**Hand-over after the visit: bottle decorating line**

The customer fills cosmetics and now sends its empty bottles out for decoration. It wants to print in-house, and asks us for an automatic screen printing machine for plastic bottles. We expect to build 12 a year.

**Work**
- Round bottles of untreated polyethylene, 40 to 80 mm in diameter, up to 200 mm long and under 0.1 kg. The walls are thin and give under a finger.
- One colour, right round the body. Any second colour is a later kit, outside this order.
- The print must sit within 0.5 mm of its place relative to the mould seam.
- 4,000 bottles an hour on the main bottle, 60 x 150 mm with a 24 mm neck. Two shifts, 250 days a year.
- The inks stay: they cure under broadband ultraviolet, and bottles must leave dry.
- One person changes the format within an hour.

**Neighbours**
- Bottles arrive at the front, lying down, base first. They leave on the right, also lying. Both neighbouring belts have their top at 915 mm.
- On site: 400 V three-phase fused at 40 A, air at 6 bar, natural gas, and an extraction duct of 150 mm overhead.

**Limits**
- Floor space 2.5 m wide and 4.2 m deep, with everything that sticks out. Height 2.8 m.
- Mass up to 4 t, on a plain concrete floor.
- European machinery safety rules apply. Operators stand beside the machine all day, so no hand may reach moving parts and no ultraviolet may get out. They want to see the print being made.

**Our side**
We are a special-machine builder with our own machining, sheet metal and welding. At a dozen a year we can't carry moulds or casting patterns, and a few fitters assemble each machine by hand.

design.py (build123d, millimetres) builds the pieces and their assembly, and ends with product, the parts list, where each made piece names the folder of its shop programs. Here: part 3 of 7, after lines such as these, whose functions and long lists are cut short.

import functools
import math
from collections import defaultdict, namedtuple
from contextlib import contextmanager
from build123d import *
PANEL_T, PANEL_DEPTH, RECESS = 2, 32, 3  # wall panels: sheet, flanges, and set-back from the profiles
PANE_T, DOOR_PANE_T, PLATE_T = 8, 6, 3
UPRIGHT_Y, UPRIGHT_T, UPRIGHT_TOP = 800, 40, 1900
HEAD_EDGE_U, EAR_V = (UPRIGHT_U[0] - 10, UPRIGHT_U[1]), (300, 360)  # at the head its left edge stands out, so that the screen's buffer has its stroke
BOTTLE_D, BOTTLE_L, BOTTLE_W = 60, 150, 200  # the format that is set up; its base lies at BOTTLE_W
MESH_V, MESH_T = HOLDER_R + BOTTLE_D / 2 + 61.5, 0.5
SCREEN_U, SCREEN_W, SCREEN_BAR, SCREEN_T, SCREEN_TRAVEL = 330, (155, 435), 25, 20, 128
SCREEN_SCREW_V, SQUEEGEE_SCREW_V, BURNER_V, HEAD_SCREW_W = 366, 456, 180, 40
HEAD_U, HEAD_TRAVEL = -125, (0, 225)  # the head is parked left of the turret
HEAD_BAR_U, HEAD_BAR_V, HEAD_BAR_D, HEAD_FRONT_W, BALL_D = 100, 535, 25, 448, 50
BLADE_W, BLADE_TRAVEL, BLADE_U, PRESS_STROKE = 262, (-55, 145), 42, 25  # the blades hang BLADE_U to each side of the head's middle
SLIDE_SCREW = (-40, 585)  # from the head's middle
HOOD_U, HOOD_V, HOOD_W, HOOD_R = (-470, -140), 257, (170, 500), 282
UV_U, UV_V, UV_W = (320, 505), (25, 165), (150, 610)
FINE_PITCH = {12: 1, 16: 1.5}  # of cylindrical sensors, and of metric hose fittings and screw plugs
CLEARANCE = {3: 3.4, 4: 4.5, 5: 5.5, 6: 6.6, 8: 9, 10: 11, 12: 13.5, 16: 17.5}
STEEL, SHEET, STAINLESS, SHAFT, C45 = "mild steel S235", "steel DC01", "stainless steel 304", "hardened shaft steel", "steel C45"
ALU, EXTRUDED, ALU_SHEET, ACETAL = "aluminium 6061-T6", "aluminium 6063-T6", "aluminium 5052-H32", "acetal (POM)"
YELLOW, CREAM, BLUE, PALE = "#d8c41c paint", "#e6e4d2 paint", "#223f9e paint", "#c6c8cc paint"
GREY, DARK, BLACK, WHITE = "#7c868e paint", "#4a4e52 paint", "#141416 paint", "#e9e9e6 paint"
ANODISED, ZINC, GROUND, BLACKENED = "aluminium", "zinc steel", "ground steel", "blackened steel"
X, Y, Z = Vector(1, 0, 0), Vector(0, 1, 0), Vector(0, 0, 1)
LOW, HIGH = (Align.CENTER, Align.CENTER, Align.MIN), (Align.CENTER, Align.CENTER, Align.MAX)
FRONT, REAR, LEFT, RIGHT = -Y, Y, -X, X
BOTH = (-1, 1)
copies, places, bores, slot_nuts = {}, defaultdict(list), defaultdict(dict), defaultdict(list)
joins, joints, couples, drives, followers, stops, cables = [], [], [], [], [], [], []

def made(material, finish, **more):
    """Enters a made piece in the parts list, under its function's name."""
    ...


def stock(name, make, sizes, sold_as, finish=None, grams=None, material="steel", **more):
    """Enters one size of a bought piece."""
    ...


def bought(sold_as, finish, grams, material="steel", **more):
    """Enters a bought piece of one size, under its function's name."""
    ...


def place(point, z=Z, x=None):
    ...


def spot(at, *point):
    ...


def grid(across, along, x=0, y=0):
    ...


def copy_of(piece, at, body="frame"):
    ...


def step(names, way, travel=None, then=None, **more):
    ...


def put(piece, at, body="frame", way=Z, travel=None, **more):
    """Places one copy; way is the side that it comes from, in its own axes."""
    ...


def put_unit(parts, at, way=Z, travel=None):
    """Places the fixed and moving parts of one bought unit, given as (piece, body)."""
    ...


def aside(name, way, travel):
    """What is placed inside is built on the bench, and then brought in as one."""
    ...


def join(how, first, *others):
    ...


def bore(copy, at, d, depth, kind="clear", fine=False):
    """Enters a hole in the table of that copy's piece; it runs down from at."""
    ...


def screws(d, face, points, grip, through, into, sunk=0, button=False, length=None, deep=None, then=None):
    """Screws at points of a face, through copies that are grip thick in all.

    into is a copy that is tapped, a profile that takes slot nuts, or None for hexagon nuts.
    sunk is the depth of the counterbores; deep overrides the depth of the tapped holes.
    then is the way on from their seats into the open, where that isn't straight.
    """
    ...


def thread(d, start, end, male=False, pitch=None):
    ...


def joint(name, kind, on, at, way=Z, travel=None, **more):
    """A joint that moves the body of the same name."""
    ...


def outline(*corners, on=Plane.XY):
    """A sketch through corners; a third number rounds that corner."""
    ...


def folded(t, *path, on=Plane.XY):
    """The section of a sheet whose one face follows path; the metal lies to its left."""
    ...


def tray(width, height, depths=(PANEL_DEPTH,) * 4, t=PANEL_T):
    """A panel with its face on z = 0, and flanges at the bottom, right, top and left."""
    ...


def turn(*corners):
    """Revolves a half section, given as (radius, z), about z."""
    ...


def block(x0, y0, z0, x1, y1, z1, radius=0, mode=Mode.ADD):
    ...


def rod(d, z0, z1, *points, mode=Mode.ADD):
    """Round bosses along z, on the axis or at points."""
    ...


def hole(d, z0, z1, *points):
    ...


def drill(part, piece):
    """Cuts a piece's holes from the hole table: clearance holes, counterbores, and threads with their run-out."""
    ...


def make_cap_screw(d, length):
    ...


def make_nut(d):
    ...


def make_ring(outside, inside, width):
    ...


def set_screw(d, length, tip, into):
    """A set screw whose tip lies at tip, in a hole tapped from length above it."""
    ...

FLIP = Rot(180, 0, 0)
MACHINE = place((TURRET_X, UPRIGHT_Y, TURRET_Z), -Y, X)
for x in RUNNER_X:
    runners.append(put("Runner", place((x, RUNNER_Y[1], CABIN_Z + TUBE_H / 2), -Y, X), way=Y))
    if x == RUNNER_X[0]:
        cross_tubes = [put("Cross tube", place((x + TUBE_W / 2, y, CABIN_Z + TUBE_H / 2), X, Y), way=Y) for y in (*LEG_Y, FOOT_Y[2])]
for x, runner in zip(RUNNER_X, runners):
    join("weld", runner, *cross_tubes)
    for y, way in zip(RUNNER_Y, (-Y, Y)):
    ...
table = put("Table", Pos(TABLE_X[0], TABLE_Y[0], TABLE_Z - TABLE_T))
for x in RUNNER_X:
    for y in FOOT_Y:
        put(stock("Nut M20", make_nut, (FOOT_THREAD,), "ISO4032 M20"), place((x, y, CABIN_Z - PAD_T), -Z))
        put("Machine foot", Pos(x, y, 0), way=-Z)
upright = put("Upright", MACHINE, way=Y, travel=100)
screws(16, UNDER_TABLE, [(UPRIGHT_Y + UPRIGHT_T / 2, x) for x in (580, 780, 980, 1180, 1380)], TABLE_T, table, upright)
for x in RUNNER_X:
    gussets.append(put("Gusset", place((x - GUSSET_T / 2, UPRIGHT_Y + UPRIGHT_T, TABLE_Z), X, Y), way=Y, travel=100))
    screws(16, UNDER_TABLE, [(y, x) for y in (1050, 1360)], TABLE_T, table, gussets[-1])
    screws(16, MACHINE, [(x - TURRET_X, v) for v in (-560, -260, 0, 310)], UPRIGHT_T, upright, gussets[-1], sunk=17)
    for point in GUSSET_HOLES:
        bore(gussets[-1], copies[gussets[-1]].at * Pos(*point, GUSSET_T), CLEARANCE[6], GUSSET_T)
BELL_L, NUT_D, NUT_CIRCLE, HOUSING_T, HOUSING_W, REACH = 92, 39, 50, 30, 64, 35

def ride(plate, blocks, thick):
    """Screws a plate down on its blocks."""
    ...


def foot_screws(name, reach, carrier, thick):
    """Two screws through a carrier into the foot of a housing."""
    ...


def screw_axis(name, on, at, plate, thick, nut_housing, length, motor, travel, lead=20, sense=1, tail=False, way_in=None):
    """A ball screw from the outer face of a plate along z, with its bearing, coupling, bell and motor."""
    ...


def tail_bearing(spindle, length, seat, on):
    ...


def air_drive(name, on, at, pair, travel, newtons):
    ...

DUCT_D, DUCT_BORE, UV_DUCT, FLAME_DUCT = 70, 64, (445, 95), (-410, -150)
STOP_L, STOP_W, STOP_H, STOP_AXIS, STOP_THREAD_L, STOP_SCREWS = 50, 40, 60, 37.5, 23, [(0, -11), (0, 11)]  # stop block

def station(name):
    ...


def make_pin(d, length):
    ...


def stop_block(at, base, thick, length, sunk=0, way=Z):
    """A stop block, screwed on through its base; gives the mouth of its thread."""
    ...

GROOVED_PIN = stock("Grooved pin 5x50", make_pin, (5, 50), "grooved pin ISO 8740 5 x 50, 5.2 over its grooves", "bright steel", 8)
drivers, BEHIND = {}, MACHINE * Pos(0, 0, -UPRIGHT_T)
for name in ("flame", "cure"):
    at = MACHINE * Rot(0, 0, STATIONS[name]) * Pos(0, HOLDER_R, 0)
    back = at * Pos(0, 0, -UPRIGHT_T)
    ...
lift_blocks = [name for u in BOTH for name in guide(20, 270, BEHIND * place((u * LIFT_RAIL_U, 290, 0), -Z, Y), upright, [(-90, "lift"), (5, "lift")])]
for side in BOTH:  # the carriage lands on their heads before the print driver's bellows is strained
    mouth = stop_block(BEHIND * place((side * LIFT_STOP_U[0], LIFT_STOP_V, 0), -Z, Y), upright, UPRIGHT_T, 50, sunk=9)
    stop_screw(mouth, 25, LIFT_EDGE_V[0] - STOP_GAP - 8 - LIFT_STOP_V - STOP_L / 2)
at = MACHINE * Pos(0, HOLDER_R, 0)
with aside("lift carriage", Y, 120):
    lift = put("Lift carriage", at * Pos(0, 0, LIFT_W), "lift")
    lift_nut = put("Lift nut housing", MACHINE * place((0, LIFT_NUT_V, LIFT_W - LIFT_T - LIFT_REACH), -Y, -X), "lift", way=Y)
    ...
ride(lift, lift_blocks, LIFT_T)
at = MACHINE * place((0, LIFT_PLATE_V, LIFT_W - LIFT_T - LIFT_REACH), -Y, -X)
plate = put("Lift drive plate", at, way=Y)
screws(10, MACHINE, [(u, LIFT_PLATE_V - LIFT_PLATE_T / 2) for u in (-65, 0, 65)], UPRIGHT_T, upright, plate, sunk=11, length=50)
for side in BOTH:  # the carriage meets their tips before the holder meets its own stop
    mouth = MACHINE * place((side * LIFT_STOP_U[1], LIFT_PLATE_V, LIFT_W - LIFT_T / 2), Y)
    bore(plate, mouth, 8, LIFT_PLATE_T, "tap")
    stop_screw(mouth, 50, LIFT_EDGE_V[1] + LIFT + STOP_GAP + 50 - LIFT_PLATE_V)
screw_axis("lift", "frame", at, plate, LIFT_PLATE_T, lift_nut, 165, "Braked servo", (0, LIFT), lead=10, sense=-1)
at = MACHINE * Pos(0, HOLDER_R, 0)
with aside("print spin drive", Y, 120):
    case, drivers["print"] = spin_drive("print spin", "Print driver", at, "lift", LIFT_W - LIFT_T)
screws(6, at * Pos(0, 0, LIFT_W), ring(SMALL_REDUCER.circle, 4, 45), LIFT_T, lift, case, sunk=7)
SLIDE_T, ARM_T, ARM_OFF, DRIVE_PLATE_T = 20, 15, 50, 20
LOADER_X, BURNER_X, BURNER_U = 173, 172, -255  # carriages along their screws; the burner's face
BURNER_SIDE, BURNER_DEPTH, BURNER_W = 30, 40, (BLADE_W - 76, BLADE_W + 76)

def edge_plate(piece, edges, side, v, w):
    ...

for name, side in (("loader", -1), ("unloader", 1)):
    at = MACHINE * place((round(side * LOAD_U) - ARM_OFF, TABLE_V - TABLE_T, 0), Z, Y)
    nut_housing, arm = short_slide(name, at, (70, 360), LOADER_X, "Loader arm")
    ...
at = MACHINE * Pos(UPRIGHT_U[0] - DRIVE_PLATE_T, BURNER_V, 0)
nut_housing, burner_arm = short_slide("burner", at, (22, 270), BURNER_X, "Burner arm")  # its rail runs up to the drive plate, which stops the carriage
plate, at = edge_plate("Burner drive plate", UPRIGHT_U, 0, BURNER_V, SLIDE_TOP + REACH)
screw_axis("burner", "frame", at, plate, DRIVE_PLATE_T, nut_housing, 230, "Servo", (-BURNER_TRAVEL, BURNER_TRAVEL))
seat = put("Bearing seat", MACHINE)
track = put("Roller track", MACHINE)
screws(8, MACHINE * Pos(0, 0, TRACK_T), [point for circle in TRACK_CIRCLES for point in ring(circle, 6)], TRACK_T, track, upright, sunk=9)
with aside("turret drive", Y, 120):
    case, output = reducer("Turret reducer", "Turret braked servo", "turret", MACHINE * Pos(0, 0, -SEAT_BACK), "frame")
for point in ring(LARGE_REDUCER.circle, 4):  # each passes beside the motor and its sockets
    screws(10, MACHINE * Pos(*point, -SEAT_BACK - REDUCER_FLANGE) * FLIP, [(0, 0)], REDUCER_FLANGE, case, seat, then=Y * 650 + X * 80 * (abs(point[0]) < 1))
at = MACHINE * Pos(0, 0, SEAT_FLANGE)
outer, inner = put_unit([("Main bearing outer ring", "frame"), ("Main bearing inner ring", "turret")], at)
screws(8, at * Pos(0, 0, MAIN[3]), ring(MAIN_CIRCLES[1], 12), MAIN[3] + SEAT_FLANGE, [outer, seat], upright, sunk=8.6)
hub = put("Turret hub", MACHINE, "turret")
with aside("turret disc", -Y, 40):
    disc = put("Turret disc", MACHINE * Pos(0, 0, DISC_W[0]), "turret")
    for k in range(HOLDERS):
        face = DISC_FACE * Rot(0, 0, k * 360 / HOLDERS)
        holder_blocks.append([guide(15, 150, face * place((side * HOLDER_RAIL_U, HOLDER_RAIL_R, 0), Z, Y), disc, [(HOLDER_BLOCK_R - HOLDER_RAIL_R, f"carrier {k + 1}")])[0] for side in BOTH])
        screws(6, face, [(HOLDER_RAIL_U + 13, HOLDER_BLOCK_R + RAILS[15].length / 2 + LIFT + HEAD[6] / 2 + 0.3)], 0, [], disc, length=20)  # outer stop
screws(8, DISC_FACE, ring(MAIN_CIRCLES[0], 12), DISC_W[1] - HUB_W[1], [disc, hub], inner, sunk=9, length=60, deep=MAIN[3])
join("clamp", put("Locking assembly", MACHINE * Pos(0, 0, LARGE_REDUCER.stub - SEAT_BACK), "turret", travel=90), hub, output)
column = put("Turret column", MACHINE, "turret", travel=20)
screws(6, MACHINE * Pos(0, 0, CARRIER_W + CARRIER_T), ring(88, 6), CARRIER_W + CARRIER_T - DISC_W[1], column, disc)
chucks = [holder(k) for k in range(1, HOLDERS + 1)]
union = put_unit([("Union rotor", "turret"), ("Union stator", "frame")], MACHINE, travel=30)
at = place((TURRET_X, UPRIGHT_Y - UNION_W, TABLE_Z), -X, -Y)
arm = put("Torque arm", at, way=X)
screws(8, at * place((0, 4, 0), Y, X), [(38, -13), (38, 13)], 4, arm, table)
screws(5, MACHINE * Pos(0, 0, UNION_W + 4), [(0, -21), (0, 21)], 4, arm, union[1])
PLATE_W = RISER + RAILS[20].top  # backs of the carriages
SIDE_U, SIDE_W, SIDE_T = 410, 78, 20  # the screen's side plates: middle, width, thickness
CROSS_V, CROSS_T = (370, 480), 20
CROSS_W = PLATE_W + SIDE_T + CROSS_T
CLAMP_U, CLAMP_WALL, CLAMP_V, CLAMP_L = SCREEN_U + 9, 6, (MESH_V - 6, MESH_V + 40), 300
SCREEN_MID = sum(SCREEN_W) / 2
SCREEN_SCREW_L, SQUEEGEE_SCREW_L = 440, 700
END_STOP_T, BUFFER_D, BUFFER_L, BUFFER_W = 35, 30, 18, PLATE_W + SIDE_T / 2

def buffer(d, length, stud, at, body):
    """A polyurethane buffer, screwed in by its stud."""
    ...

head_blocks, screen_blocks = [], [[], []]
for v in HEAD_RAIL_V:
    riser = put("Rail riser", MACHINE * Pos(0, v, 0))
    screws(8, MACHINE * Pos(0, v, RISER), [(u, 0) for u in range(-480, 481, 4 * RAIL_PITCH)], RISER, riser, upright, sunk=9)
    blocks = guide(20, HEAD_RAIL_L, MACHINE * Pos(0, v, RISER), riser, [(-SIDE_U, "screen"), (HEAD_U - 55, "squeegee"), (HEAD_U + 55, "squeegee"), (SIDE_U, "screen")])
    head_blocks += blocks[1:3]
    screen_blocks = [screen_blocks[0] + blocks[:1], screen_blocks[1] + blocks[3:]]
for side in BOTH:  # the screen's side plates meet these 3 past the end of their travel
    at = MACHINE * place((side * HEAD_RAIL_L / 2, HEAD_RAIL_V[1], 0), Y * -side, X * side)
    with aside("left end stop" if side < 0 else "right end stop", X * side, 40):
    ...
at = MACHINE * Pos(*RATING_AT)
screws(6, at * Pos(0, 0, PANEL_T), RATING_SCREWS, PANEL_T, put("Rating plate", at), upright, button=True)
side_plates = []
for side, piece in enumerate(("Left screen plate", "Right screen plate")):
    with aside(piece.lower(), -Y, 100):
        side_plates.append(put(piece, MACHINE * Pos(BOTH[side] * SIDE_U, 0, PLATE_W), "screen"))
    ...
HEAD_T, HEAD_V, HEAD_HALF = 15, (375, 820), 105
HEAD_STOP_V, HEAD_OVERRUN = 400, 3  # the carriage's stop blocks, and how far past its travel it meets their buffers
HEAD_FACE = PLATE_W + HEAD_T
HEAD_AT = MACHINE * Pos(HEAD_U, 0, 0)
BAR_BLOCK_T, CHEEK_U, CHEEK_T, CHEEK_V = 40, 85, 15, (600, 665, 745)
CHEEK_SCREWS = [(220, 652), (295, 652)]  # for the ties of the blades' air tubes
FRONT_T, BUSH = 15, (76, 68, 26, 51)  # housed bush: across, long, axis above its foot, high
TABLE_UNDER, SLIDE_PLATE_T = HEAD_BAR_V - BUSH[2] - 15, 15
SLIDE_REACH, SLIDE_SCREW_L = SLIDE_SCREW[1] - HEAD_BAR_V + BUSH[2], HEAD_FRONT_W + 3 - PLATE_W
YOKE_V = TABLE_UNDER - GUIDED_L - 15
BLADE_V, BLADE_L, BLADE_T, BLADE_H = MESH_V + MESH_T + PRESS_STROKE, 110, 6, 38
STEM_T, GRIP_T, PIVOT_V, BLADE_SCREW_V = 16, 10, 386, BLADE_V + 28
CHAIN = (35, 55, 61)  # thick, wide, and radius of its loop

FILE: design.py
@made(STAINLESS, "stainless steel")
def make_blade_clamp_bar():
    with BuildPart() as part:
        block(-BLADE_L / 2, BLADE_V + 16, 0, BLADE_L / 2, BLADE_V + 40, 4, 2)
        drill(part, "Blade clamp bar")
    return part.part


def chain_loop(part, piece, r, legs):
    """A cable chain whose loop is round the origin, with legs of these lengths toward -y; its links are notched."""
    thick, wide = CHAIN[:2]
    for grow, z, mode in ((thick / 2, 0, Mode.ADD), (thick / 2 - 4, 4, Mode.SUBTRACT)):
        with BuildSketch(Plane.XY.offset(z)) as band:
            Circle(r + grow)
            Circle(r - grow, mode=Mode.SUBTRACT)
            split(bisect_by=Plane.XZ, keep=Keep.BOTTOM)
            for side, length in zip(BOTH, legs):
                with Locations((side * r, 0)):
                    Rectangle(2 * grow, length, align=(Align.CENTER, Align.MAX))
        extrude(band.sketch, amount=wide - 2 * z, mode=mode)
    links = [Location((side * r, -y, 0)) for side, length in zip(BOTH, legs) for y in range(18, int(length) - 45, 36)]
    links += [Rot(0, 0, a) * Pos(r, 0, 0) for a in range(18, 180, 36)]
    with Locations(*[link * Pos(side * thick / 2, 0, 0) for link in links for side in BOTH]):
        Box(5, 8, wide, align=LOW, mode=Mode.SUBTRACT)
    with Locations(*[link * Pos(0, 0, wide) for link in links]):
        Cylinder(6, 2, mode=Mode.SUBTRACT)
    drill(part, piece)


HEAD_CHAIN_V, HEAD_CHAIN_LEGS = 985, (205, 290)
CROSS_CHAIN_R, CROSS_CHAIN_LEGS, CROSS_CHAIN_X, CROSS_CHAIN_Y = 72, (270, 525), 1300, 975


@bought("cable chain 27 x 47, radius 61, with steel end brackets", "black plastic", 700, "PA6")
def make_head_cable_chain():  # both its ends are fixed to the head
    with BuildPart() as part:
        chain_loop(part, "Head cable chain", CHAIN[2], HEAD_CHAIN_LEGS)
    return part.part


CROSS_CHAIN = "cable chain 27 x 47, radius 72, 1 m, with steel end brackets"


@bought(CROSS_CHAIN, "black plastic", 750, "PA6")
def make_cross_cable_chain():
    thick, wide = CHAIN[:2]
    with BuildPart() as part:
        for grow, mode in ((4.5, Mode.ADD), (6.5, Mode.SUBTRACT)):
            block(grow - CROSS_CHAIN_R - thick / 2, 5 - CROSS_CHAIN_LEGS[0], grow, thick / 2 - grow - CROSS_CHAIN_R, 0, wide - grow, mode=mode)
        for grow, mode in ((0, Mode.ADD), (6.5, Mode.SUBTRACT)):
            block(grow - CROSS_CHAIN_R - thick / 2, -4, grow, thick / 2 - grow - CROSS_CHAIN_R, 0, wide - grow, mode=mode)
        chain_loop(part, "Cross cable chain", CROSS_CHAIN_R, (2, CROSS_CHAIN_LEGS[1]))
    return part.part


@bought(CROSS_CHAIN, "black plastic", 250, "PA6")
def make_fixed_chain_run():
    (thick, wide), end = CHAIN[:2], -CROSS_CHAIN_LEGS[0]
    low, high = -CROSS_CHAIN_R - thick / 2, thick / 2 - CROSS_CHAIN_R
    with BuildPart() as part:
        block(low, end, 0, high, -5, wide)
        block(low - 1, end, 0, low, end + 45, wide)  # end bracket
        block(low + 4, end, 4, high - 4, -5, wide - 4, mode=Mode.SUBTRACT)
        with Locations(*[(-CROSS_CHAIN_R, -y, wide) for y in range(18, -end - 45, 36)]):
            Cylinder(6, 2, mode=Mode.SUBTRACT)
        drill(part, "Fixed chain run")
    return part.part


@bought("air shut-off valve, 6 mm tube, with blue knob, on a stud M8", "#3f8f9a plastic", 90, "brass", threads=[thread(8, (0, 0, 0), (0, 0, -12), True)])
def make_head_air_valve():
    with BuildPart() as part:
        turn((0, -12), (4, -12), (4, 0), (7, 0), (7, 45), (10, 45), (10, 72), (6, 82), (0, 82))
    return part.part


@made(STEEL, YELLOW)
def make_chain_driver():
    with BuildPart() as part:
        block(-30, 0, 0, 30, CROSS_CHAIN_Y + CHAIN[1] - UPRIGHT_Y + HEAD_FACE, 8, 4)
        drill(part, "Chain driver")
    return part.part


@made(SHEET, GREY)
def make_chain_tray():
    with BuildPart() as part:
        block(0, 0, 0, 560, CROSS_CHAIN_Y + CHAIN[1] + 10 - UPRIGHT_Y, PLATE_T, 6)
        drill(part, "Chain tray")
    return part.part


def make_box_unit(name, width, height, depth):
    """A unit on a mounting flange, with a row of sockets on its front."""
    with BuildPart() as part:
        block(-width / 2, -height / 2 - 16, 0, width / 2, height / 2 + 16, 3, 3)
        block(-width / 2, -height / 2, 0, width / 2, height / 2, depth - 8, 2)
        with Locations((0, 0, depth - 8)):
            with GridLocations(width / max(1, width // 45), height / max(1, height // 60), max(1, int(width // 45)), max(1, int(height // 60))):
                Box(min(16, width / 2), min(32, height / 2), 8, align=LOW)
        drill(part, name)
    return part.part


def box_unit(name, sold_as, size, finish, grams, at, base, thin=0):
    """A bought unit on two screws; thin is the thickness of a sheet that carries it."""
    unit = put(stock(name, make_box_unit, (name, *size), sold_as, finish, grams, "aluminium"), at, copies[base].body, travel=30)
    points = [(0, side * (size[1] / 2 + 9)) for side in BOTH]
    screws(5, at * Pos(0, 0, 3), points, 3, unit, base, button=True, length=10, deep=thin or None)
    return unit

def blade_unit(name, hand, piece):
    """Guided cylinder, stem, pivoted holder and blade, under the slide; its screws face outward, toward hand.

    The stem sets the blade to print round the bottle; printing along it takes a stem that is turned a quarter.
    """
    u = hand * (BLADE_U - STEM_T / 2 - GRIP_T - BLADE_T / 2)
    at = HEAD_AT * place((u, TABLE_UNDER, BLADE_W), -Y, Z)
    side = HEAD_AT * place((u - hand * STEM_T / 2, 0, BLADE_W), X * hand, Z * -hand)
    with aside(name, -Z, 30):
        pair = put_unit([("Guided cylinder body", "squeegee along"), ("Guided cylinder yoke", name)], at)
        stem = put("Blade stem", side, name, way=-Y)
        screws(5, side * place((0, YOKE_V - 12, STEM_T / 2), -Y, X), [(-33, 0), (33, 0)], 12, stem, pair[1], deep=9)
        holder = put("Blade holder", side * Pos(0, 0, STEM_T), name)
        screws(8, side * Pos(0, PIVOT_V, STEM_T + GRIP_T), [(0, 0)], GRIP_T, holder, stem, length=25)
        edge = put(piece, HEAD_AT * Pos(hand * BLADE_U, BLADE_V, BLADE_W), name, way=X * hand)
        face = side * Pos(0, 0, STEM_T + GRIP_T + BLADE_T)
        bar = put("Blade clamp bar", face, name)
        screws(5, face * Pos(0, BLADE_SCREW_V, 4), [(x, 0) for x in (-40, 0, 40)], BLADE_T + 4, [bar, edge], holder, button=True, length=20)
    air_drive(name, "squeegee along", at, pair, (0, PRESS_STROKE), 188)
    return pair[0]


with aside("squeegee carriage", -Y, 100):
    head = put("Head plate", HEAD_AT * Pos(0, 0, PLATE_W), "squeegee")
    head_nut = put("Nut housing", HEAD_AT * place((-50, SQUEEGEE_SCREW_V, HEAD_SCREW_W), X, -Y), "squeegee", way=Y)
    foot_screws(head_nut, REACH, head, HEAD_T)
    HEAD_BACK = HEAD_AT * Pos(0, 0, PLATE_W) * Rot(0, 180, 0)
    cheeks = []
    for side, piece in zip(BOTH, ("Left head cheek", "Right head cheek")):
        cheeks.append(put(piece, HEAD_AT * place((side * (CHEEK_U + CHEEK_T / 2) + CHEEK_T / 2, 0, 0), -X, Z), "squeegee", way=X))
        screws(6, HEAD_BACK, [(-side * (CHEEK_U + CHEEK_T / 2), v) for v in (615, 695, 730)], HEAD_T, head, cheeks[-1], sunk=7)
    screws(6, HEAD_AT * place((-CHEEK_U - CHEEK_T, 0, 0), -X, Z), CHEEK_SCREWS, 0, [], cheeks[0], button=True, length=12)
ride(head, head_blocks, HEAD_T)
for name, side, v, nut_housing, length, travel in (("squeegee", 0, SQUEEGEE_SCREW_V, head_nut, SQUEEGEE_SCREW_L, HEAD_TRAVEL), ("screen", 1, SCREEN_SCREW_V, screen_nut, SCREEN_SCREW_L, (-SCREEN_TRAVEL, SCREEN_TRAVEL))):
    plate, at = edge_plate("Head drive plate", HEAD_EDGE_U, side, v, HEAD_SCREW_W)
    spindle = screw_axis(name, "frame", at * Rot(0, 0, 180 * (1 - side)), plate, DRIVE_PLATE_T, nut_housing, length, "Servo", travel, sense=-BOTH[side], tail=True, way_in=1300)
    tail = put("Tail block", at * Pos(0, 0, length + 17) * Rot(0, 0, -90), travel=30)
    screws(6, copies[tail].at * place((0, -HEAD_SCREW_W - UPRIGHT_T, -10), -Y, X), [(-24, 0), (24, 0)], UPRIGHT_T, upright, tail, length=65)
    tail_bearing(spindle, length, tail, "frame")
for side, end in zip(BOTH, HEAD_TRAVEL):  # the block on the head plate's back runs between these two
    at = HEAD_AT * place((end + side * (HEAD_OVERRUN + BUFFER_L + STOP_L), HEAD_STOP_V, 0), Z, X * -side)
    buffer(BUFFER_D, BUFFER_L, 8, stop_block(at, upright, UPRIGHT_T, 60, way=Y * side), "frame")
stop_block(HEAD_BACK * Pos(0, HEAD_STOP_V, 0), head, HEAD_T, 25, sunk=6, way=-Y)
with aside("screen holder", -Y, 420):
    cross_bar = put("Screen cross bar", MACHINE * Pos(0, 0, CROSS_W - CROSS_T), "screen")
    bore(cross_bar, MACHINE * Pos(250, 415, CROSS_W), 6, CROSS_T)
    clamps, datums = [], []
    for side in BOTH:
        arm = put("Screen arm", MACHINE * place((side * (CLAMP_U + ARM_T / 2) + ARM_T / 2, 0, 0), -X, Z), "screen", way=X)
        screws(6, MACHINE * Pos(side * (CLAMP_U + ARM_T / 2), 0, CROSS_W - CROSS_T) * FLIP, [(0, -CROSS_V[0] - 16), (0, 44 - CROSS_V[1])], CROSS_T, cross_bar, arm, sunk=7)
        clamps.append(put("Screen clamp", MACHINE * Pos(side * CLAMP_U, 0, SCREEN_MID) * Rot(0, 90 - 90 * side, 0), "screen", way=-X))
        screws(5, copies[clamps[-1]].at * place((ARM_T, sum(CLAMP_V) / 2, 0), X, Z), [(-80, 0), (80, 0)], ARM_T, arm, clamps[-1], length=20, deep=CLAMP_WALL)
        # The frame is pushed back against two pins, and sideways against a screw on the left
        at = MACHINE * place((side * (SCREEN_U - 12), CLAMP_V[1], SCREEN_W[0] - 2.5), Y)
        bore(clamps[-1], at, 5, CLAMP_V[1] - CLAMP_V[0], "ream")
        join("press", clamps[-1], put(GROOVED_PIN, at * Pos(0, 0, -45.5), "screen"))
        datums.append(MACHINE * place((side * SCREEN_U, MESH_V + MESH_T + SCREEN_T / 2, SCREEN_MID), X * side, Z))
        bore(clamps[-1], datums[-1] * Pos(0, 0, CLAMP_U - SCREEN_U), 6, CLAMP_WALL, "tap")
        bore(arm, datums[-1] * Pos(0, 0, CLAMP_U - SCREEN_U + ARM_T), CLEARANCE[6], ARM_T)
    put(stock("Nut M6", make_nut, (6,), "ISO4032 M6"), datums[0] * Pos(0, 0, CLAMP_U - SCREEN_U + ARM_T), "screen", travel=20)
    put(stock("Cap screw M6x35", make_cap_screw, (6, 35), "ISO4762 M6x35"), datums[0] * Pos(0, 0, 35), "screen", travel=40)
for side, plate in zip(BOTH, side_plates):
    screws(8, MACHINE * Pos(side * SIDE_U, 0, CROSS_W), grid(44, 40, 0, 440), CROSS_T, cross_bar, plate, sunk=9)
with aside("head bars", -Y, 30):
    bar_block = put("Bar block", HEAD_AT * Pos(0, HEAD_BAR_V, HEAD_FACE), "squeegee")
    head_bars = [put("Head bar", HEAD_AT * Pos(side * HEAD_BAR_U, HEAD_BAR_V, 0), "squeegee", travel=40) for side in BOTH]
    for side, bar in zip(BOTH, head_bars):
        screws(8, HEAD_AT * Pos(side * HEAD_BAR_U, HEAD_BAR_V, HEAD_FACE) * FLIP, [(0, 0)], BAR_BLOCK_T - 24, bar_block, bar, sunk=9, length=25)
screws(8, HEAD_AT * Pos(0, HEAD_BAR_V, HEAD_FACE + BAR_BLOCK_T), [(-55, 0), (0, -10), (0, 8), (55, 0)], BAR_BLOCK_T, bar_block, head, sunk=9)


def buffers(w0, w1):
    piece = stock(f"Buffer sleeve {w1 - w0:.0f}", make_ring, (40, HEAD_BAR_D, round(w1 - w0)), f"polyurethane buffer sleeve 40 x {w1 - w0:.0f}, bore 24 before it is stretched on", "black rubber", round(0.9 * (w1 - w0)), "TPU")
    for side, bar in zip(BOTH, head_bars):
        join("press", bar, put(piece, HEAD_AT * Pos(side * HEAD_BAR_U, HEAD_BAR_V, w0), "squeegee", travel=HEAD_FRONT_W + 5 - w0))


buffers(HEAD_FACE + BAR_BLOCK_T, BLADE_W + BLADE_TRAVEL[0] - BUSH[1] / 2)
with aside("squeegee slide", -Y, 280):
    at = HEAD_AT * place((0, TABLE_UNDER, BLADE_W), Y, X)
    slide = put("Squeegee slide", at, "squeegee along")
    for side in BOTH:
        bush = put("Housed bush", HEAD_AT * Pos(side * HEAD_BAR_U, HEAD_BAR_V, BLADE_W), "squeegee along", way=Y)
        screws(6, at * FLIP, grid(54, 50, side * HEAD_BAR_U), SLIDE_PLATE_T, slide, bush, sunk=7)
    slide_nut = put("Slide nut housing", HEAD_AT * Pos(*SLIDE_SCREW, BLADE_W - 36), "squeegee along", way=Y)
    foot_screws(slide_nut, SLIDE_REACH, slide, SLIDE_PLATE_T)
    presses = [blade_unit("squeegee press", -1, "Squeegee blade"), blade_unit("flood press", 1, "Flood blade")]
    for name in presses:
        screws(5, copies[name].at * Pos(0, 0, -SLIDE_PLATE_T) * FLIP, grid(28, 22), SLIDE_PLATE_T, slide, name, sunk=6)
    at = HEAD_AT * place((-HEAD_BAR_U - BUSH[0] / 2, TABLE_UNDER, BLADE_W), -X, Z)
    guard = put("Slide guard", at, "squeegee along")
    screws(5, at * Pos(0, SLIDE_PLATE_T / 2, PLATE_T), [(-50, 0), (0, 0)], PLATE_T, guard, slide, button=True)
spindle = screw_axis("squeegee along", "squeegee", HEAD_AT * Pos(*SLIDE_SCREW, PLATE_W) * Rot(0, 0, 90), head, HEAD_T, slide_nut, SLIDE_SCREW_L, "Small servo", BLADE_TRAVEL, tail=True)
buffers(BLADE_W + BLADE_TRAVEL[1] + BUSH[1] / 2, HEAD_FRONT_W)
front = put("Head front plate", HEAD_AT * Pos(0, 0, HEAD_FRONT_W), "squeegee")
HEAD_FRONT = HEAD_AT * Pos(0, 0, HEAD_FRONT_W + FRONT_T)
tail_bearing(spindle, SLIDE_SCREW_L, front, "squeegee")
for side, bar, name in zip(BOTH, head_bars, cheeks):
    screws(6, HEAD_FRONT, [(side * (CHEEK_U + CHEEK_T / 2 - 1), v) for v in (615, 650)], FRONT_T, front, name, sunk=7)
    at = HEAD_FRONT * Pos(side * HEAD_BAR_U, HEAD_BAR_V, 0)
    bore(front, at, CLEARANCE[10], FRONT_T)
    bore(bar, at * Pos(0, 0, -FRONT_T), 10, 18, "tap")
    put("Ball knob", at, "squeegee")
    at = HEAD_AT * place((side * 38 + 25, CHEEK_V[1] - 35, HEAD_FRONT_W + FRONT_T), Z, X)
    box_unit("Squeegee regulator", "precision air regulator G1/8", (36, 44, 44), WHITE, 300, at, front)
at = HEAD_AT * Pos(CHEEK_U + CHEEK_T + CHAIN[0] / 2 - CHAIN[2], HEAD_CHAIN_V, HEAD_FACE)
chain = put("Head cable chain", at, "squeegee")
screws(4, HEAD_BACK, [(-(CHEEK_U + CHEEK_T + CHAIN[0] / 2 - 2 * CHAIN[2]), HEAD_CHAIN_V - HEAD_CHAIN_LEGS[0] + v) for v in (10, 26)], HEAD_T, head, chain, sunk=7, length=12, deep=4)
screws(4, HEAD_AT * place((CHEEK_U, HEAD_CHAIN_V - HEAD_CHAIN_LEGS[1], HEAD_FACE + CHAIN[1] / 2), -X, Y), [(10, 0), (26, 0)], CHEEK_T, cheeks[1], chain, sunk=7, length=12, deep=4)
box_unit("Head valve island", "valve island, 2 valves 5/2, 24 V, with pressure switch", (70, 36, 60), PALE, 600, HEAD_AT * Pos(-66, 783, HEAD_FACE), head)
at = HEAD_AT * place((82, HEAD_V[1], PLATE_W + HEAD_T / 2), Y, X)
bore(head, at, 8, 15, "tap")
head_valve = put("Head air valve", at, "squeegee")
at = Pos(CROSS_CHAIN_X - CROSS_CHAIN_LEGS[0], UPRIGHT_Y, UPRIGHT_TOP)
chain_tray = put("Chain tray", at)
screws(6, at * Pos(0, UPRIGHT_T / 2, PLATE_T), [(40, 0), (500, 0)], PLATE_T, chain_tray, upright, button=True)

with aside("screen", -Y, 300):
    at = MACHINE * place((0, MESH_V, SCREEN_MID), Y, X)
    join("glue", put("Screen mesh", at, "screen"), put("Screen frame", at * Pos(0, 0, MESH_T), "screen"))
put("Clamping lever", datums[1], "screen", travel=25)
for clamp in clamps:
    for w in (-50, 50):  # a slim bottle takes a narrower screen, which ends short of the tailstock
        at = copies[clamp].at * place((-22, CLAMP_V[1], w), Y, Z if w < 0 else -Z)
        bore(clamp, at, 6, CLAMP_WALL, "tap")
        put("Clamping lever", at * Pos(0, 0, MESH_V + MESH_T + SCREEN_T - CLAMP_V[1]), "screen", travel=25)


# ---------------------------------------------------------------- drive covers, burner and UV unit

COVER_W, COVER_U, COVER_T = HEAD_SCREW_W + 62, 588, 5
ARM_V, ROD_D = BURNER_V - ARM_OFF, 12
FLAME_PITCH, FLAME_ROWS, FLAME_HOLES, PORT_D, GALLERY_D, GALLERY_X = 8, 3, 15, 1.5, 14, -24  # the holes that share the mixture out
RIBBON, RIBBON_LIP, RIBBON_ROOM = (134, 14, 6), 3, 3  # long, wide and deep; how far it lies below the face; the calming room behind it
RIBBON_PITCH, RIBBON_PORTS, MAIN_PORT, PILOT_PORT, MAIN_ROWS, PILOT_ROWS = 3, 40, 2, 0.8, (-2.8, 0, 2.8), (-5, 5)
HOOD_POST, MIXER_KNOB, HOSE_WAY_W, FLUE_W = (-400, 200), (-290, 195), 445, 380  # u and w; u and v; through the arm
SENSOR_POST, SENSOR_BAR, SENSOR_WAY = (-345, 25), 25, (-395, 0)
UV_END_T, UV_PLATE_T, LAMP, LAMP_D, SHUTTER = 8, 12, (362, 105), 22, (UV_U[0] - 14, UV_V[1] - 14)
ARC_W, LAMP_END, LAMP_HOLDER_L, LAMP_LEAD = (170, 420), 55, 45, (468, 148)  # the arc overlaps the print of any bottle
UV_L = ARC_W[1] - ARC_W[0] + 2 * (ARC_W[0] - UV_W[0] - UV_END_T)  # from the rear plate to the partition
PARTITION_W = UV_W[0] + UV_END_T + UV_L
UV_WINDOW = (70, BOTTLE_W - 2, 135, ARC_W[1])  # v0, w0, v1, w1
MASK_WINDOW = (UV_WINDOW[0] + 2, BOTTLE_W, UV_WINDOW[2] - 2, BOTTLE_W + BOTTLE_L - 20)
FOCI, MIRROR_BACK, MIRROR_T, MIRROR_GAP = 150, 22, 4, 1  # from the lamp to the bottle's skin, and to the mirror behind it; its wall; the washers at its ends
MIRROR_L, MIRROR_LIP, MIRROR_FRONT, MIRROR_LUGS = UV_L - 2 * MIRROR_GAP, -12, -34, [(-22, -47), (-22, 47)]  # from the lamp
FIN_V, FIN_T, FIN_TIP, BAFFLE_L = (9, 20, 31, 42, 53), 3, 62, 220
MASK_SCREWS, BAFFLE_SCREWS = grid(MIRROR_L - 60, 90), grid(BAFFLE_L - 40, 2 * FIN_V[1])
VANE, VANE_L = "vane rotary air actuator 90 deg, spring return, 1 N m at 6 bar, FKM seals, with coded sensor for the shut position", 52


@made(STEEL, CREAM)
def make_right_drive_cover():
    with BuildPart() as part:
        extrude(outline((COVER_U, 306, 4), (740, 306, 4), (740, 480, 10), (705, 660, 10), (715, 785, 4), (COVER_U, 785, 4)), amount=COVER_T)
        hole(8, 0, COVER_T, (700, 450))  # for the tie of the motor's leads
        drill(part, "Right drive cover")
    return part.part


@made(STEEL, CREAM)
def make_left_drive_cover():
    with BuildPart() as part:
        block(-690, 340, 0, HEAD_EDGE_U[0], 660, COVER_T, 4)
        drill(part, "Left drive cover")
    return part.part


@made("brass C360", "brass")
def make_burner():
    """A gallery along z feeds the ribbon in the face x = 0; the lips of its trough shelter the root of the flame."""
    length, (long, wide, deep) = BURNER_W[1] - BURNER_W[0], RIBBON
    with BuildPart() as part:
        block(-BURNER_DEPTH, -BURNER_SIDE, 0, 0, 0, length)
        for ledge, depth in ((0, RIBBON_LIP + deep), (1, RIBBON_LIP + deep + RIBBON_ROOM)):
            with BuildSketch(Plane((0, -BURNER_SIDE / 2, length / 2), Z, X)) as trough:
                SlotOverall(long - 2 * ledge, wide - 2 * ledge)
            extrude(trough.sketch, amount=-depth, mode=Mode.SUBTRACT)
        drill(part, "Burner")
    return part.part


@bought("crimped stainless burner ribbon pack 134 x 14 x 6, three main rows between two pilot rows", "stainless steel", 50)
def make_burner_ribbon():  # its crimps are drawn as rectangular ports
    """5 to 12 m3/h leave its 608 mm2 at 2.3 to 5.5 m/s; the narrow pilot rows run at a third of that, and keep the main rows alight."""
    with BuildPart() as part:
        with BuildSketch() as pack:
            SlotOverall(*RIBBON[:2])
            for rows, wide in ((MAIN_ROWS, MAIN_PORT), (PILOT_ROWS, PILOT_PORT)):
                with Locations(*[(0, y) for y in rows]):
                    with GridLocations(RIBBON_PITCH, 1, RIBBON_PORTS, 1):
                        Rectangle(MAIN_PORT, wide, mode=Mode.SUBTRACT)
        extrude(pack.sketch, amount=-RIBBON[2])
    return part.part


def make_fitting(d, length):
    with BuildPart() as part:
        rod(d, -d, 0)
        with BuildSketch():
            RegularPolygon(d * 0.7, 6, major_radius=False)
        extrude(amount=length)
        hole(0.6 * d, -d if length > 10 else 2, length)
    return part.part


@made(SHEET, WHITE)
def make_burner_hood():
    """A box on the burner's arm, open only toward the bottle; its top is z = 0, and its front lies toward -y."""
    wall_depth = HOOD_V - ARM_V - ARM_T / 2 - 0.5
    with BuildPart() as part:
        tray(HOOD_U[1] - HOOD_U[0], HOOD_W[1] - HOOD_W[0], (HOOD_V - ARM_V + 14, 0, wall_depth, wall_depth))
        with Locations(Location((-sum(HOOD_U) / 2, 0, -HOOD_V), (90, 0, 0))):  # the holders pass here
            Cylinder(HOOD_R, HOOD_W[1], mode=Mode.SUBTRACT)
        drill(part, "Burner hood")
    return part.part


@made(ALU, ANODISED)
def make_sensor_post():
    with BuildPart() as part:
        block(-SENSOR_BAR / 2, -SENSOR_BAR / 2, 0, SENSOR_BAR / 2, SENSOR_BAR / 2, BLADE_W + 18)
        drill(part, "Sensor post")
    return part.part


def make_sensor():
    with BuildPart() as part:
        turn((0, -16), (6, -16), (6, 0), (9, 0), (9, 4), (6, 4), (6, 34), (0, 34))
    return part.part


def sensor(name, sold_as, at, into, wall):
    """An M12 x 1 sensor that looks through a wall, along -z."""
    bore(into, at, 12, wall, "tap", fine=True)
    return put(stock(name, make_sensor, (), sold_as, "stainless steel", 30, threads=[thread(12, (0, 0, 0), (0, 0, -16), True, FINE_PITCH[12])]), at)


def make_panel_device(shape, d, high, neck):
    """A control or inlet for a hole 0.5 wider than its neck: its bezel stands on z = 0."""
    with BuildPart() as part:
        head = {"button": [(d / 2, 0), (d / 2, high - 2), (d / 2 - 3, high - 2), (d / 2 - 3, high)],
                "knob": [(d / 2, 0), (d / 2, 6), (d / 2 - 4, 8), (d / 2 - 6, high, 2)],
                "mushroom": [(15, 0), (15, 12), (10, 12), (10, high - 14), (d / 2, high - 14), (d / 2, high - 2, 4), (d / 4, high)],
                "selector": [(d / 2, 0), (d / 2, 10)],
                "union": [(d / 2, 0), (d / 2, high), (10.5, high), (10.5, high - 14)],
                "gland": [(d / 2, 0), (d / 2, 8), (d / 2 - 2, 8), (d / 2 - 2, high - 8), (d / 2 - 8, high)],
                "gauge": [(d / 2, 0), (d / 2, high - 2), (d / 2 - 2, high), (d / 2 - 6, high), (d / 2 - 6, high - 3)]}[shape]
        turn((0, -22), (neck / 2, -22), (neck / 2, 0), *head, (0, head[-1][1]))
        if shape in ("union", "gland"):
            hole(neck - 12, -22, high)
        if shape == "selector":
            block(-4, -d / 2 + 1, 10, 4, d / 2 - 1, high, 2)
        if shape == "gauge":
            extrude(outline((-6, -7), (-3, -9), (16, 17), on=Plane.XY.offset(high - 3)), amount=1)  # pointer
            with PolarLocations(d / 2 - 10, 11, -45, 270, endpoint=True):
                with Locations((0, 0, high - 3)):
                    Box(5, 1, 1, mode=Mode.SUBTRACT)
    return part.part


def make_fixing_nut(contacts, neck):
    with BuildPart() as part:
        rod(neck + 8, 0, 8)
        if contacts:
            block(-15, -20, 4, 15, 20, 48, 2)
        hole(neck, 0, 24)
    return part.part


def gland(at, panel):
    panel_device("Lead gland", "nylon gland for leads of 5 to 10, for a hole of 22.5", ("gland", 30, 24), "black plastic", at, panel, False)


def panel_device(name, sold_as, look, finish, at, panel, contacts=True, collar=None, neck=22):
    """A control through a sheet, drawn tight by the nut on its contact block; what has a wider neck is of brass."""
    body, raised = copies[panel].body, PANEL_T * bool(collar)
    material, grams = ("PA6", 45) if neck == 22 else ("brass", 150)
    bore(panel, at, neck + 0.5, PANEL_T)
    if collar:
        put(collar, at, body)
    device = put(stock(name, make_panel_device, (*look, neck), sold_as, finish, grams, material, threads=[thread(neck, (0, 0, 0), (0, 0, -22), True, 1.5)]), at * Pos(0, 0, raised), body)
    nut = ("Contact block", "contact block 1 NO 2 NC, 24 V, on its fixing nut M22") if contacts else ("Fixing nut", "panel nut M22 x 1.5")
    nut = ("Lamp block", "LED block 24 V, on its fixing nut M22") if "lamp" in name else nut
    nut = (*nut, "black plastic", 25 if contacts else 5) if neck == 22 else (f"Ring nut M{neck}", f"brass ring nut M{neck} x 1.5", "brass", neck)
    put(stock(nut[0], make_fixing_nut, (contacts, neck), *nut[1:], material, threads=[thread(neck, (0, 0, 0), (0, 0, 8), False, 1.5)]), at * Pos(0, 0, -PANEL_T) * FLIP, body, travel=70)
    return device


@bought("spark and ionisation electrode with bracket", "white ceramic", 8, "ceramic")
def make_spark_electrode():
    """Its wire hooks down round the arm's edge, and ends in the flame, 3 from the ports."""
    drop = 6 + ARM_T + BURNER_SIDE / 2 - 1.5
    with BuildPart() as part:
        block(-30, -8, 0, -10, 8, 2)
        with Locations(Location((-12, 0, 6), (0, 90, 0))):
            Cylinder(4.5, 18, align=LOW)
        extrude(outline((0, 7), (25, 7, 4), (25, 5 - drop, 4), (17, 5 - drop), (17, 7 - drop), (23, 7 - drop, 2), (23, 5, 2), (0, 5), on=Plane.XZ), amount=1, both=True)
        drill(part, "Spark electrode")
    return part.part


@made(STAINLESS, "stainless steel")
def make_hood_post():
    with BuildPart() as part:
        rod(ROD_D, 0, HOOD_V - PANEL_T - ARM_V - ARM_T / 2)
        drill(part, "Hood post")
    return part.part


@bought("duct spigot 70 with two lugs and hose clip", ZINC, 150)
def make_duct_spigot():
    with BuildPart() as part:
        block(-53, -8, 0, 53, 8, 3, 6)
        rod(DUCT_D, 0, 35)
        hole(DUCT_BORE, 0, 35)
        drill(part, "Duct spigot")
    return part.part


def duct_spigot(at, plate, thick):
    name = put("Duct spigot", at, copies[plate].body, travel=20)
    bore(plate, at, DUCT_BORE, thick)
    screws(5, at * Pos(0, 0, 3), [(-46, 0), (46, 0)], 3, name, plate, button=True, length=10)
    return name


@bought("ring lug M5 for 6 mm2, with toothed washer", "brass", 2.5, "copper")
def make_earth_lug():
    with BuildPart() as part:
        block(-7, -7, 0, 18, 7, 1, 6)
        drill(part, "Earth lug")
    return part.part


def earth(at, piece, through=0, **more):
    """A lug on a screw of its own, on bared metal; through is the thickness of a sheet that needs a nut."""
    lug = put("Earth lug", at, copies[piece].body)
    if through:
        screws(5, at * Pos(0, 0, -through) * FLIP, [(0, 0)], through + 1, [piece, lug], None, button=True)
    else:
        screws(5, at * Pos(0, 0, 1), [(0, 0)], 1, lug, piece, button=True, **more)
    earths[piece] = (copies[piece].body, spot(at, 15, 0, 1))


earths = {}


@made(ALU, WHITE)
def make_uv_bracket():
    with BuildPart() as part:
        extrude(outline((0, UV_V[0] - 110), (UV_W[0], UV_V[0] - 12, 40), (UV_W[1] + 4, UV_V[0] - 12, 4), (UV_W[1] + 4, UV_V[1] + 10, 4), (0, UV_V[1] + 10)), amount=UV_PLATE_T)
        drill(part, "UV bracket")
    return part.part


def uv_wall(part, piece, lug=True):
    """A wall across the housing; its lug carries the shutter."""
    (u0, u1), (v0, v1) = [(a + PANEL_T, b) for a, b in (UV_U, UV_V)]
    v1, end = v1 - PANEL_T, SHUTTER[0] - 22
    corner = [(end, v1, 4), (end, v1 - 40, 4), (u0, v1 - 40)] if lug else [(u0, v1, 4)]
    extrude(outline((u0, v0), (u1, v0), (u1, v1), *corner), amount=UV_END_T)
    drill(part, piece)


@made(ALU, "polished aluminium")
def make_uv_rear_plate():
    with BuildPart() as part:
        uv_wall(part, "UV rear plate")
    return part.part


@made(ALU, "polished aluminium")
def make_uv_partition():
    """Its opening leads the air from the front room between the reflector's fins."""
    half = [(MIRROR_BACK + 8, 27, 4), (12, 39, 4), (12, FIN_V[-1] - FIN_T, 4), (FIN_TIP, FIN_V[-1] - FIN_T, 4)]
    with BuildPart() as part:
        uv_wall(part, "UV partition")
        extrude(outline(*half, *[(u, -v, r) for u, v, r in half[::-1]], on=Plane((*LAMP, 0))), amount=UV_END_T, mode=Mode.SUBTRACT)
    return part.part


@made(ALU, BLACK)
def make_uv_front_plate():
    with BuildPart() as part:
        uv_wall(part, "UV front plate", lug=False)
    return part.part


@made(ALU_SHEET, BLACK)
def make_uv_housing():
    v0, w0, v1, w1 = UV_WINDOW
    with BuildPart() as part:
        extrude(folded(PANEL_T, (UV_U[1], UV_V[1]), (UV_U[0], UV_V[1]), (UV_U[0], UV_V[0] + PANEL_T), on=Plane.XY.offset(UV_W[0])), amount=UV_W[1] - UV_W[0])
        block(UV_U[0], v0, w0, UV_U[0] + PANEL_T, v1, w1, mode=Mode.SUBTRACT)
        for w in (UV_W[0], PARTITION_W):  # the walls' lugs pass here
            block(UV_U[0], UV_V[1] - 44, w - 1, UV_U[0] + 8, UV_V[1], w + UV_END_T + 1, mode=Mode.SUBTRACT)
        drill(part, "UV housing")
    return part.part


@made(ALU_SHEET, BLACK)
def make_uv_floor():
    with BuildPart() as part:
        block(UV_U[0], UV_V[0], UV_W[0], UV_U[1], UV_V[0] + PANEL_T, UV_W[1])
        with BuildSketch(Plane.XZ.offset(-UV_V[0])):  # air inlet, where no light falls
            with Locations((sum(UV_U) / 2, UV_W[1] - 85)):
                with GridLocations(16, 1, 9, 1):
                    SlotOverall(120, 6, 90)
        extrude(amount=-PANEL_T, mode=Mode.SUBTRACT)
        drill(part, "UV floor")
    return part.part


@made(ALU_SHEET, "polished aluminium")
def make_uv_mask():
    """It lines the housing's front, gives its heat to the reflector, and shades cone and tailstock; x runs toward the operator."""
    v0, w0, v1, w1 = MASK_WINDOW
    middle = UV_W[0] + UV_END_T + UV_L / 2
    with BuildPart() as part:
        block(-MIRROR_L / 2, -FIN_V[-1], 0, MIRROR_L / 2, FIN_V[-1], PLATE_T, 3)
        block(w0 - middle, v0 - LAMP[1], 0, w1 - middle, v1 - LAMP[1], PLATE_T, 3, Mode.SUBTRACT)
        drill(part, "UV mask")
    return part.part

@made(EXTRUDED, "polished aluminium")
def make_uv_reflector():
    """An ellipse with the lamp in one focus and the print in the other.

    Its wings close the lamp's room up to the mask, and seal it to the housing's top and floor, so that no light falls on paint.
    A third of the air passes the lamp and leaves by the holes in its crown; the rest runs along its fins.
    """
    long = FOCI / 2 + MIRROR_BACK
    short = math.sqrt(long ** 2 - (FOCI / 2) ** 2)
    lip, back = short * math.sqrt(1 - ((FOCI / 2 + MIRROR_LIP) / long) ** 2), FIN_V[-1] + FIN_T / 2
    with BuildPart() as part:
        with BuildSketch():
            with Locations(*[(MIRROR_LIP, side * v) for side in BOTH for v in FIN_V]):
                Rectangle(FIN_TIP - MIRROR_LIP, FIN_T, align=(Align.MIN, Align.CENTER))
            with Locations(*[(FIN_TIP, side * FIN_V[1]) for side in BOTH]):  # for the baffle's screws
                Rectangle(11, 7, align=(Align.MAX, Align.CENTER))
            with Locations((-FOCI / 2, 0)):
                Ellipse(long + MIRROR_T, short + MIRROR_T)
                Ellipse(long, short, mode=Mode.SUBTRACT)
            with Locations((MIRROR_LIP, 0)):
                Rectangle(2 * FOCI, 2 * FOCI, align=(Align.MAX, Align.CENTER), mode=Mode.SUBTRACT)
            for side, window, wall_v in zip(BOTH, UV_WINDOW[::2], UV_V):
                mouth, seal = abs(window - LAMP[1]), abs(wall_v - LAMP[1]) - PANEL_T - 0.5
                wing = [(MIRROR_FRONT, mouth), (MIRROR_FRONT + MIRROR_T, mouth), (MIRROR_LIP, lip), (MIRROR_LIP, lip + 1), (MIRROR_LIP + 12, back - FIN_T), (MIRROR_LIP + 12, back), (MIRROR_FRONT + MIRROR_T, back), (MIRROR_FRONT + MIRROR_T, seal), (MIRROR_FRONT, seal)]
                Polygon(*[(u, side * v) for u, v in wing][::side], align=None)
        extrude(amount=MIRROR_L)
        drill(part, "UV reflector")
    return part.part


@made(ALU_SHEET, ANODISED)
def make_uv_baffle():
    """It keeps the air between the fins, and ends short of the rear plate, where the duct draws."""
    with BuildPart() as part:
        block(-BAFFLE_L / 2, -FIN_V[-1] - FIN_T / 2, 0, BAFFLE_L / 2, FIN_V[-1] + FIN_T / 2, PANEL_T, 3)
        drill(part, "UV baffle")
    return part.part


@bought("medium pressure UV lamp 3 kW, arc 250, 360 long, with ceramic ends", "clear", 120, "glass")
def make_uv_lamp():
    """It floats by 1 between its holders."""
    rear, front = ARC_W[0] - LAMP_END, ARC_W[1] + LAMP_END
    with BuildPart() as part:
        turn((0, rear), (8, rear), (8, rear + 24), (LAMP_D / 2, rear + 28), (LAMP_D / 2, front - 28), (8, front - 24), (8, front), (0, front))
    return part.part


@bought("closed ceramic holder for a UV lamp's end 16, with two lugs", "white ceramic", 110, "ceramic")
def make_uv_lamp_holder():
    deep = UV_W[0] - ARC_W[0] + LAMP_END + 0.5
    with BuildPart() as part:
        block(-8, -32, 0, 8, 32, 6, 6)
        rod(36, 0, LAMP_HOLDER_L)
        hole(LAMP_D + 2, 0, 13)
        hole(16.2, 0, deep)
        drill(part, "UV lamp holder")
    return part.part


@bought("bimetal disc thermostat, 90 C, opens when hot, 10 A, stud M4", "black plastic", 6, "bakelite", threads=[thread(4, (0, 0, 0), (0, 0, -6), True)])
def make_thermostat():
    with BuildPart() as part:
        turn((0, -6), (2, -6), (2, 0), (8, 0), (8, 14), (0, 14))
    return part.part


@made(EXTRUDED, "polished aluminium")
def make_uv_shutter():
    """It throws the light back, and is swept by the air that is drawn in past it; it has 3 to grow."""
    with BuildPart() as part:
        rod(20, 1, UV_L - 3)
        block(7, -88, 1, 10, 0, UV_L - 3)
        hole(7.8, 1, UV_L - 3)
        drill(part, "UV shutter")
    return part.part


@bought(VANE, ANODISED, 220, "aluminium")
def make_shutter_actuator_body():
    with BuildPart() as part:
        block(-20, -22, -VANE_L, 14, 10, 0, 5)
        hole(8.1, -20, 0)
        drill(part, "Shutter actuator body")
    return part.part


@bought(VANE, GROUND, 20)
def make_shutter_actuator_shaft():
    with BuildPart() as part:
        rod(8, -19, UV_END_T + 20)
        block(-5, 3, UV_END_T + 2, 5, 5, UV_END_T + 20, mode=Mode.SUBTRACT)
    return part.part


for side, piece in ((1, "Right drive cover"), (0, "Left drive cover")):
    at = MACHINE * Pos(0, 0, COVER_W)
    v = (SQUEEGEE_SCREW_V, SCREEN_SCREW_V)[side]
    screws(5, at * Pos(HEAD_EDGE_U[side] + BOTH[side] * DRIVE_PLATE_T / 2, v, COVER_T), [(0, -40), (0, 40)], COVER_T, put(piece, at), f"Head drive plate-{side + 1}", button=True, length=20)

at = MACHINE * Pos(BURNER_U, ARM_V - ARM_T / 2, BURNER_W[0])
with aside("burner", -Z, 10):
    burner = put("Burner", at, "burner")
    length = BURNER_W[1] - BURNER_W[0]
    first = (length - FLAME_PITCH * (FLAME_HOLES - 1)) / 2
    floor = -RIBBON_LIP - RIBBON[2] - RIBBON_ROOM
    for row in range(FLAME_ROWS):
        for k in range(FLAME_HOLES):
            bore(burner, at * place((floor, 3 * (row - 1) - BURNER_SIDE / 2, first + FLAME_PITCH * k), X), PORT_D, floor - GALLERY_X - 4)
    ribbon = put("Burner ribbon", at * place((-RIBBON_LIP, -BURNER_SIDE / 2, length / 2), X, Z), "burner", travel=20)
    join("press", burner, ribbon)  # the pack is springy, and is squeezed by 0.3 as it goes in
    for end, (name, sold_as, high) in enumerate((("Gallery plug", "screw plug M16 x 1.5, brass, with thread sealant", 6), ("Gas fitting", "hose fitting M16 x 1.5, brass, with sintered flame arrester and thread sealant", 24))):
        mouth = at * place((GALLERY_X, -BURNER_SIDE / 2, end * length), Z * BOTH[end])
        bore(burner, mouth, 16, 18, "tap", fine=True)
        bore(burner, mouth, GALLERY_D, length / 2)
        put(stock(name, make_fitting, (16, high), sold_as, "brass", 45 + 2 * high, "brass", threads=[thread(16, (0, 0, 0), (0, 0, -16), True, FINE_PITCH[16])]), mouth, "burner", travel=20)
ARM_TOP = MACHINE * place((BURNER_U, ARM_V + ARM_T / 2, 0), Y, X)
screws(5, ARM_TOP, [(6 - BURNER_DEPTH, -w) for w in (BURNER_W[0] + 30, BURNER_W[1] - 30)], ARM_T, burner_arm, burner, length=20)
at = ARM_TOP * Pos(-14, -sum(BURNER_W) / 2, 0)
screws(4, at * Pos(0, 0, 2), [(-22, 0)], 2, put("Spark electrode", at, "burner"), burner_arm, button=True)
bore(burner_arm, ARM_TOP * Pos(MIXER_KNOB[0] - BURNER_U, -HOSE_WAY_W, 0), 28, ARM_T)  # for the air tubes and the electrode's lead
spigots = [duct_spigot(ARM_TOP * Pos(FLAME_DUCT[0] - BURNER_U, -FLUE_W, -ARM_T) * FLIP * Rot(0, 0, 90), burner_arm, ARM_T)]
at = ARM_TOP * Pos(HOOD_POST[0] - BURNER_U, -HOOD_POST[1], 0)
hood_post = put("Hood post", at, "burner", travel=10)
screws(6, at * Pos(0, 0, -ARM_T) * FLIP, [(0, 0)], ARM_T, burner_arm, hood_post)
at = MACHINE * Pos(0, 0, HOOD_W[1])
with aside("hood", -X, HOOD_U[1] - HOOD_U[0]):
    hood = put("Burner hood", MACHINE * place((sum(HOOD_U) / 2, HOOD_V, sum(HOOD_W) / 2), Y, X), "burner")
    panel_device("Gas mixer knob", "air regulator 0.02 to 0.5 bar, ahead of the gas mixer, panel mounting M22", ("knob", 36, 40), "white plastic", at * Pos(*MIXER_KNOB, 0), hood, False)
screws(5, at, [(u, ARM_V) for u in (-410, -300)], PANEL_T, hood, burner_arm, button=True)
screws(5, MACHINE * place((HOOD_POST[0], HOOD_V, HOOD_POST[1]), Y), [(0, 0)], PANEL_T, hood, hood_post, button=True)

# The register: as the bottle turns in the flame, a sensor finds its seam or mark, and the print drive starts from that angle
at = MACHINE * place((*SENSOR_POST, 0), Z, Vector(station("flame")) - Vector(SENSOR_POST))
with aside("register sensor", -Y, 40):
    sensor_post = put("Sensor post", at)
    mark_sensor = sensor("Register sensor", "laser contrast sensor M12 x 1, range 300, 24 V, PNP", at * place((-SENSOR_BAR / 2, 0, BLADE_W), -X), sensor_post, SENSOR_BAR)
screws(8, at * Pos(0, 0, -UPRIGHT_T) * FLIP, [(0, 0)], UPRIGHT_T, upright, sensor_post, length=60)

side = MACHINE * place((UV_U[1] + UV_PLATE_T, 0, 0), -X, Z)
bracket = put("UV bracket", side, way=X, travel=20)
screws(6, BEHIND * FLIP, [(UV_U[1] + UV_PLATE_T / 2, -v) for v in (-55, 20, 150)], UPRIGHT_T, upright, bracket, length=65)
with aside("UV unit", -Y, UV_W[1]):
    rear = put("UV rear plate", MACHINE * Pos(0, 0, UV_W[0]))
    spigots.append(duct_spigot(MACHINE * place((*UV_DUCT, UV_W[0]), -Z, Y), rear, UV_END_T))
    earth(MACHINE * place((UV_U[0] + 25, UV_V[0] + 15, UV_W[0]), -Z, X), rear)
    at = MACHINE * Pos(*LAMP, UV_W[0] + UV_END_T)
    mica = stock("Mica washer", make_ring, (12, 5.3, MIRROR_GAP), "mica washer M5, 12 x 1", "#b8a888 plastic", 0.3, "mica")  # they keep the reflector's heat out of the walls
    step([copy_of(mica, at * Pos(*point)) for point in MIRROR_LUGS], FRONT, 10)
    with aside("reflector", FRONT, 20):
        reflector = put("UV reflector", at * Pos(0, 0, MIRROR_GAP))
        for k in range(11):
            bore(reflector, at * place((MIRROR_BACK + MIRROR_T, 0, UV_L / 2 + 22 * (k - 5)), X), 12, 6)
        face = at * place((MIRROR_FRONT, 0, UV_L / 2), -X, Z)
        screws(4, face * Pos(0, 0, PLATE_T), MASK_SCREWS, PLATE_T, put("UV mask", face), reflector, button=True, length=8)
        face = at * place((FIN_TIP, 0, UV_L - MIRROR_GAP - BAFFLE_L / 2), X, Z)
        screws(4, face * Pos(0, 0, PANEL_T), BAFFLE_SCREWS, PANEL_T, put("UV baffle", face), reflector, button=True)
    step([copy_of(mica, at * Pos(*point, UV_L - MIRROR_GAP)) for point in MIRROR_LUGS], FRONT, 10)
    partition = put("UV partition", MACHINE * Pos(0, 0, PARTITION_W))
    for plate, face in ((rear, at * Pos(0, 0, -UV_END_T) * FLIP), (partition, at * Pos(0, 0, UV_L + UV_END_T))):
        bore(plate, face, LAMP_D + 2, UV_END_T)
        bore(plate, MACHINE * Pos(*LAMP_LEAD, PARTITION_W + UV_END_T if plate == partition else UV_W[0] + UV_END_T), 8, UV_END_T)
        screws(5, face, MIRROR_LUGS, UV_END_T + MIRROR_GAP, plate, reflector, button=True)
        if plate == partition:
            put("UV lamp", MACHINE * Pos(*LAMP), travel=UV_L + 70)
        screws(4, face * Pos(0, 0, 6), [(0, -25), (0, 25)], 6, put("UV lamp holder", face), plate)
    lid = put("UV front plate", MACHINE * Pos(0, 0, UV_W[1] - UV_END_T))
    casing = [put("UV floor", MACHINE, way=-Y, travel=20), put("UV housing", MACHINE, way=-X, travel=UV_U[1] - UV_U[0] + 45)]
    walls = {rear: UV_W[0] + UV_END_T / 2, partition: PARTITION_W + UV_END_T / 2, lid: UV_W[1] - UV_END_T / 2}
    for plate, w in walls.items():
        for v, way, sheet in zip(UV_V, BOTH, casing):
            screws(4, MACHINE * place((0, v, w), Y * way, X), [(UV_U[0] + 80, 0), (UV_U[1] - 20, 0)], PANEL_T, sheet, plate, button=True)
    pivot = MACHINE * Pos(*SHUTTER, UV_W[0])
    shutter = put("UV shutter", pivot * Pos(0, 0, UV_END_T), "shutter", -X, 40)
    pair = put_unit([("Shutter actuator body", "frame"), ("Shutter actuator shaft", "shutter")], pivot, -Z, 40)
    bore(rear, pivot * Pos(0, 0, UV_END_T), 9, UV_END_T)
    screws(4, pivot * Pos(0, 0, -VANE_L) * FLIP, [(-13, 14), (4, 16)], VANE_L, pair[0], rear)
    bore(shutter, pivot * Pos(0, 0, UV_END_T + 1) * FLIP, 8, 22, "ream")
    bore(shutter, pivot * place((0, 10, UV_END_T + 12), Y), 5, 8, "tap")
    set_screw(5, 6, pivot * place((0, 3, UV_END_T + 12), Y), shutter)
    mouth = pivot * Pos(0, 0, UV_L + 2 * UV_END_T)
    bore(partition, mouth, 8, UV_END_T, "ream")
    bore(shutter, mouth * Pos(0, 0, -UV_END_T - 3), 8.2, 14)
    join("press", partition, put(stock("Grooved pin 8x20", make_pin, (8, 20), "half-length grooved pin ISO 8741 8 x 20, 8.25 over its grooves", "bright steel", 8), mouth * Pos(0, 0, -20)))
for plate, w in walls.items():
    screws(4, MACHINE * place((UV_U[1] + UV_PLATE_T, 0, w), X, Y), [(UV_V[0] + 15, 0), (UV_V[1] - 15, 0)], UV_PLATE_T, bracket, plate)
at = MACHINE * place((UV_U[1] + UV_PLATE_T, UV_DUCT[1], UV_W[0] + 50), X, Z)  # on the wall that the outgoing air washes, out of the light
bore(bracket, at, 4, UV_PLATE_T, "tap")
thermostat = put("Thermostat", at)
joint("shutter", "hinge", "frame", pivot, -Z, (0, 85))
drives.append({"joint": "shutter", "by": pair, "rated": 1, "peak": 1, "speed": 400})


# ---------------------------------------------------------------- conveyors

# The infeed steps one bottle's length while the cradle is down; then the gate drops in beside the fourth bottle's neck, and holds the queue behind it
BELT_W, BEAM_END, END_T, CROWN, CROWN_L = 94, 35, 10, 0.3, 24
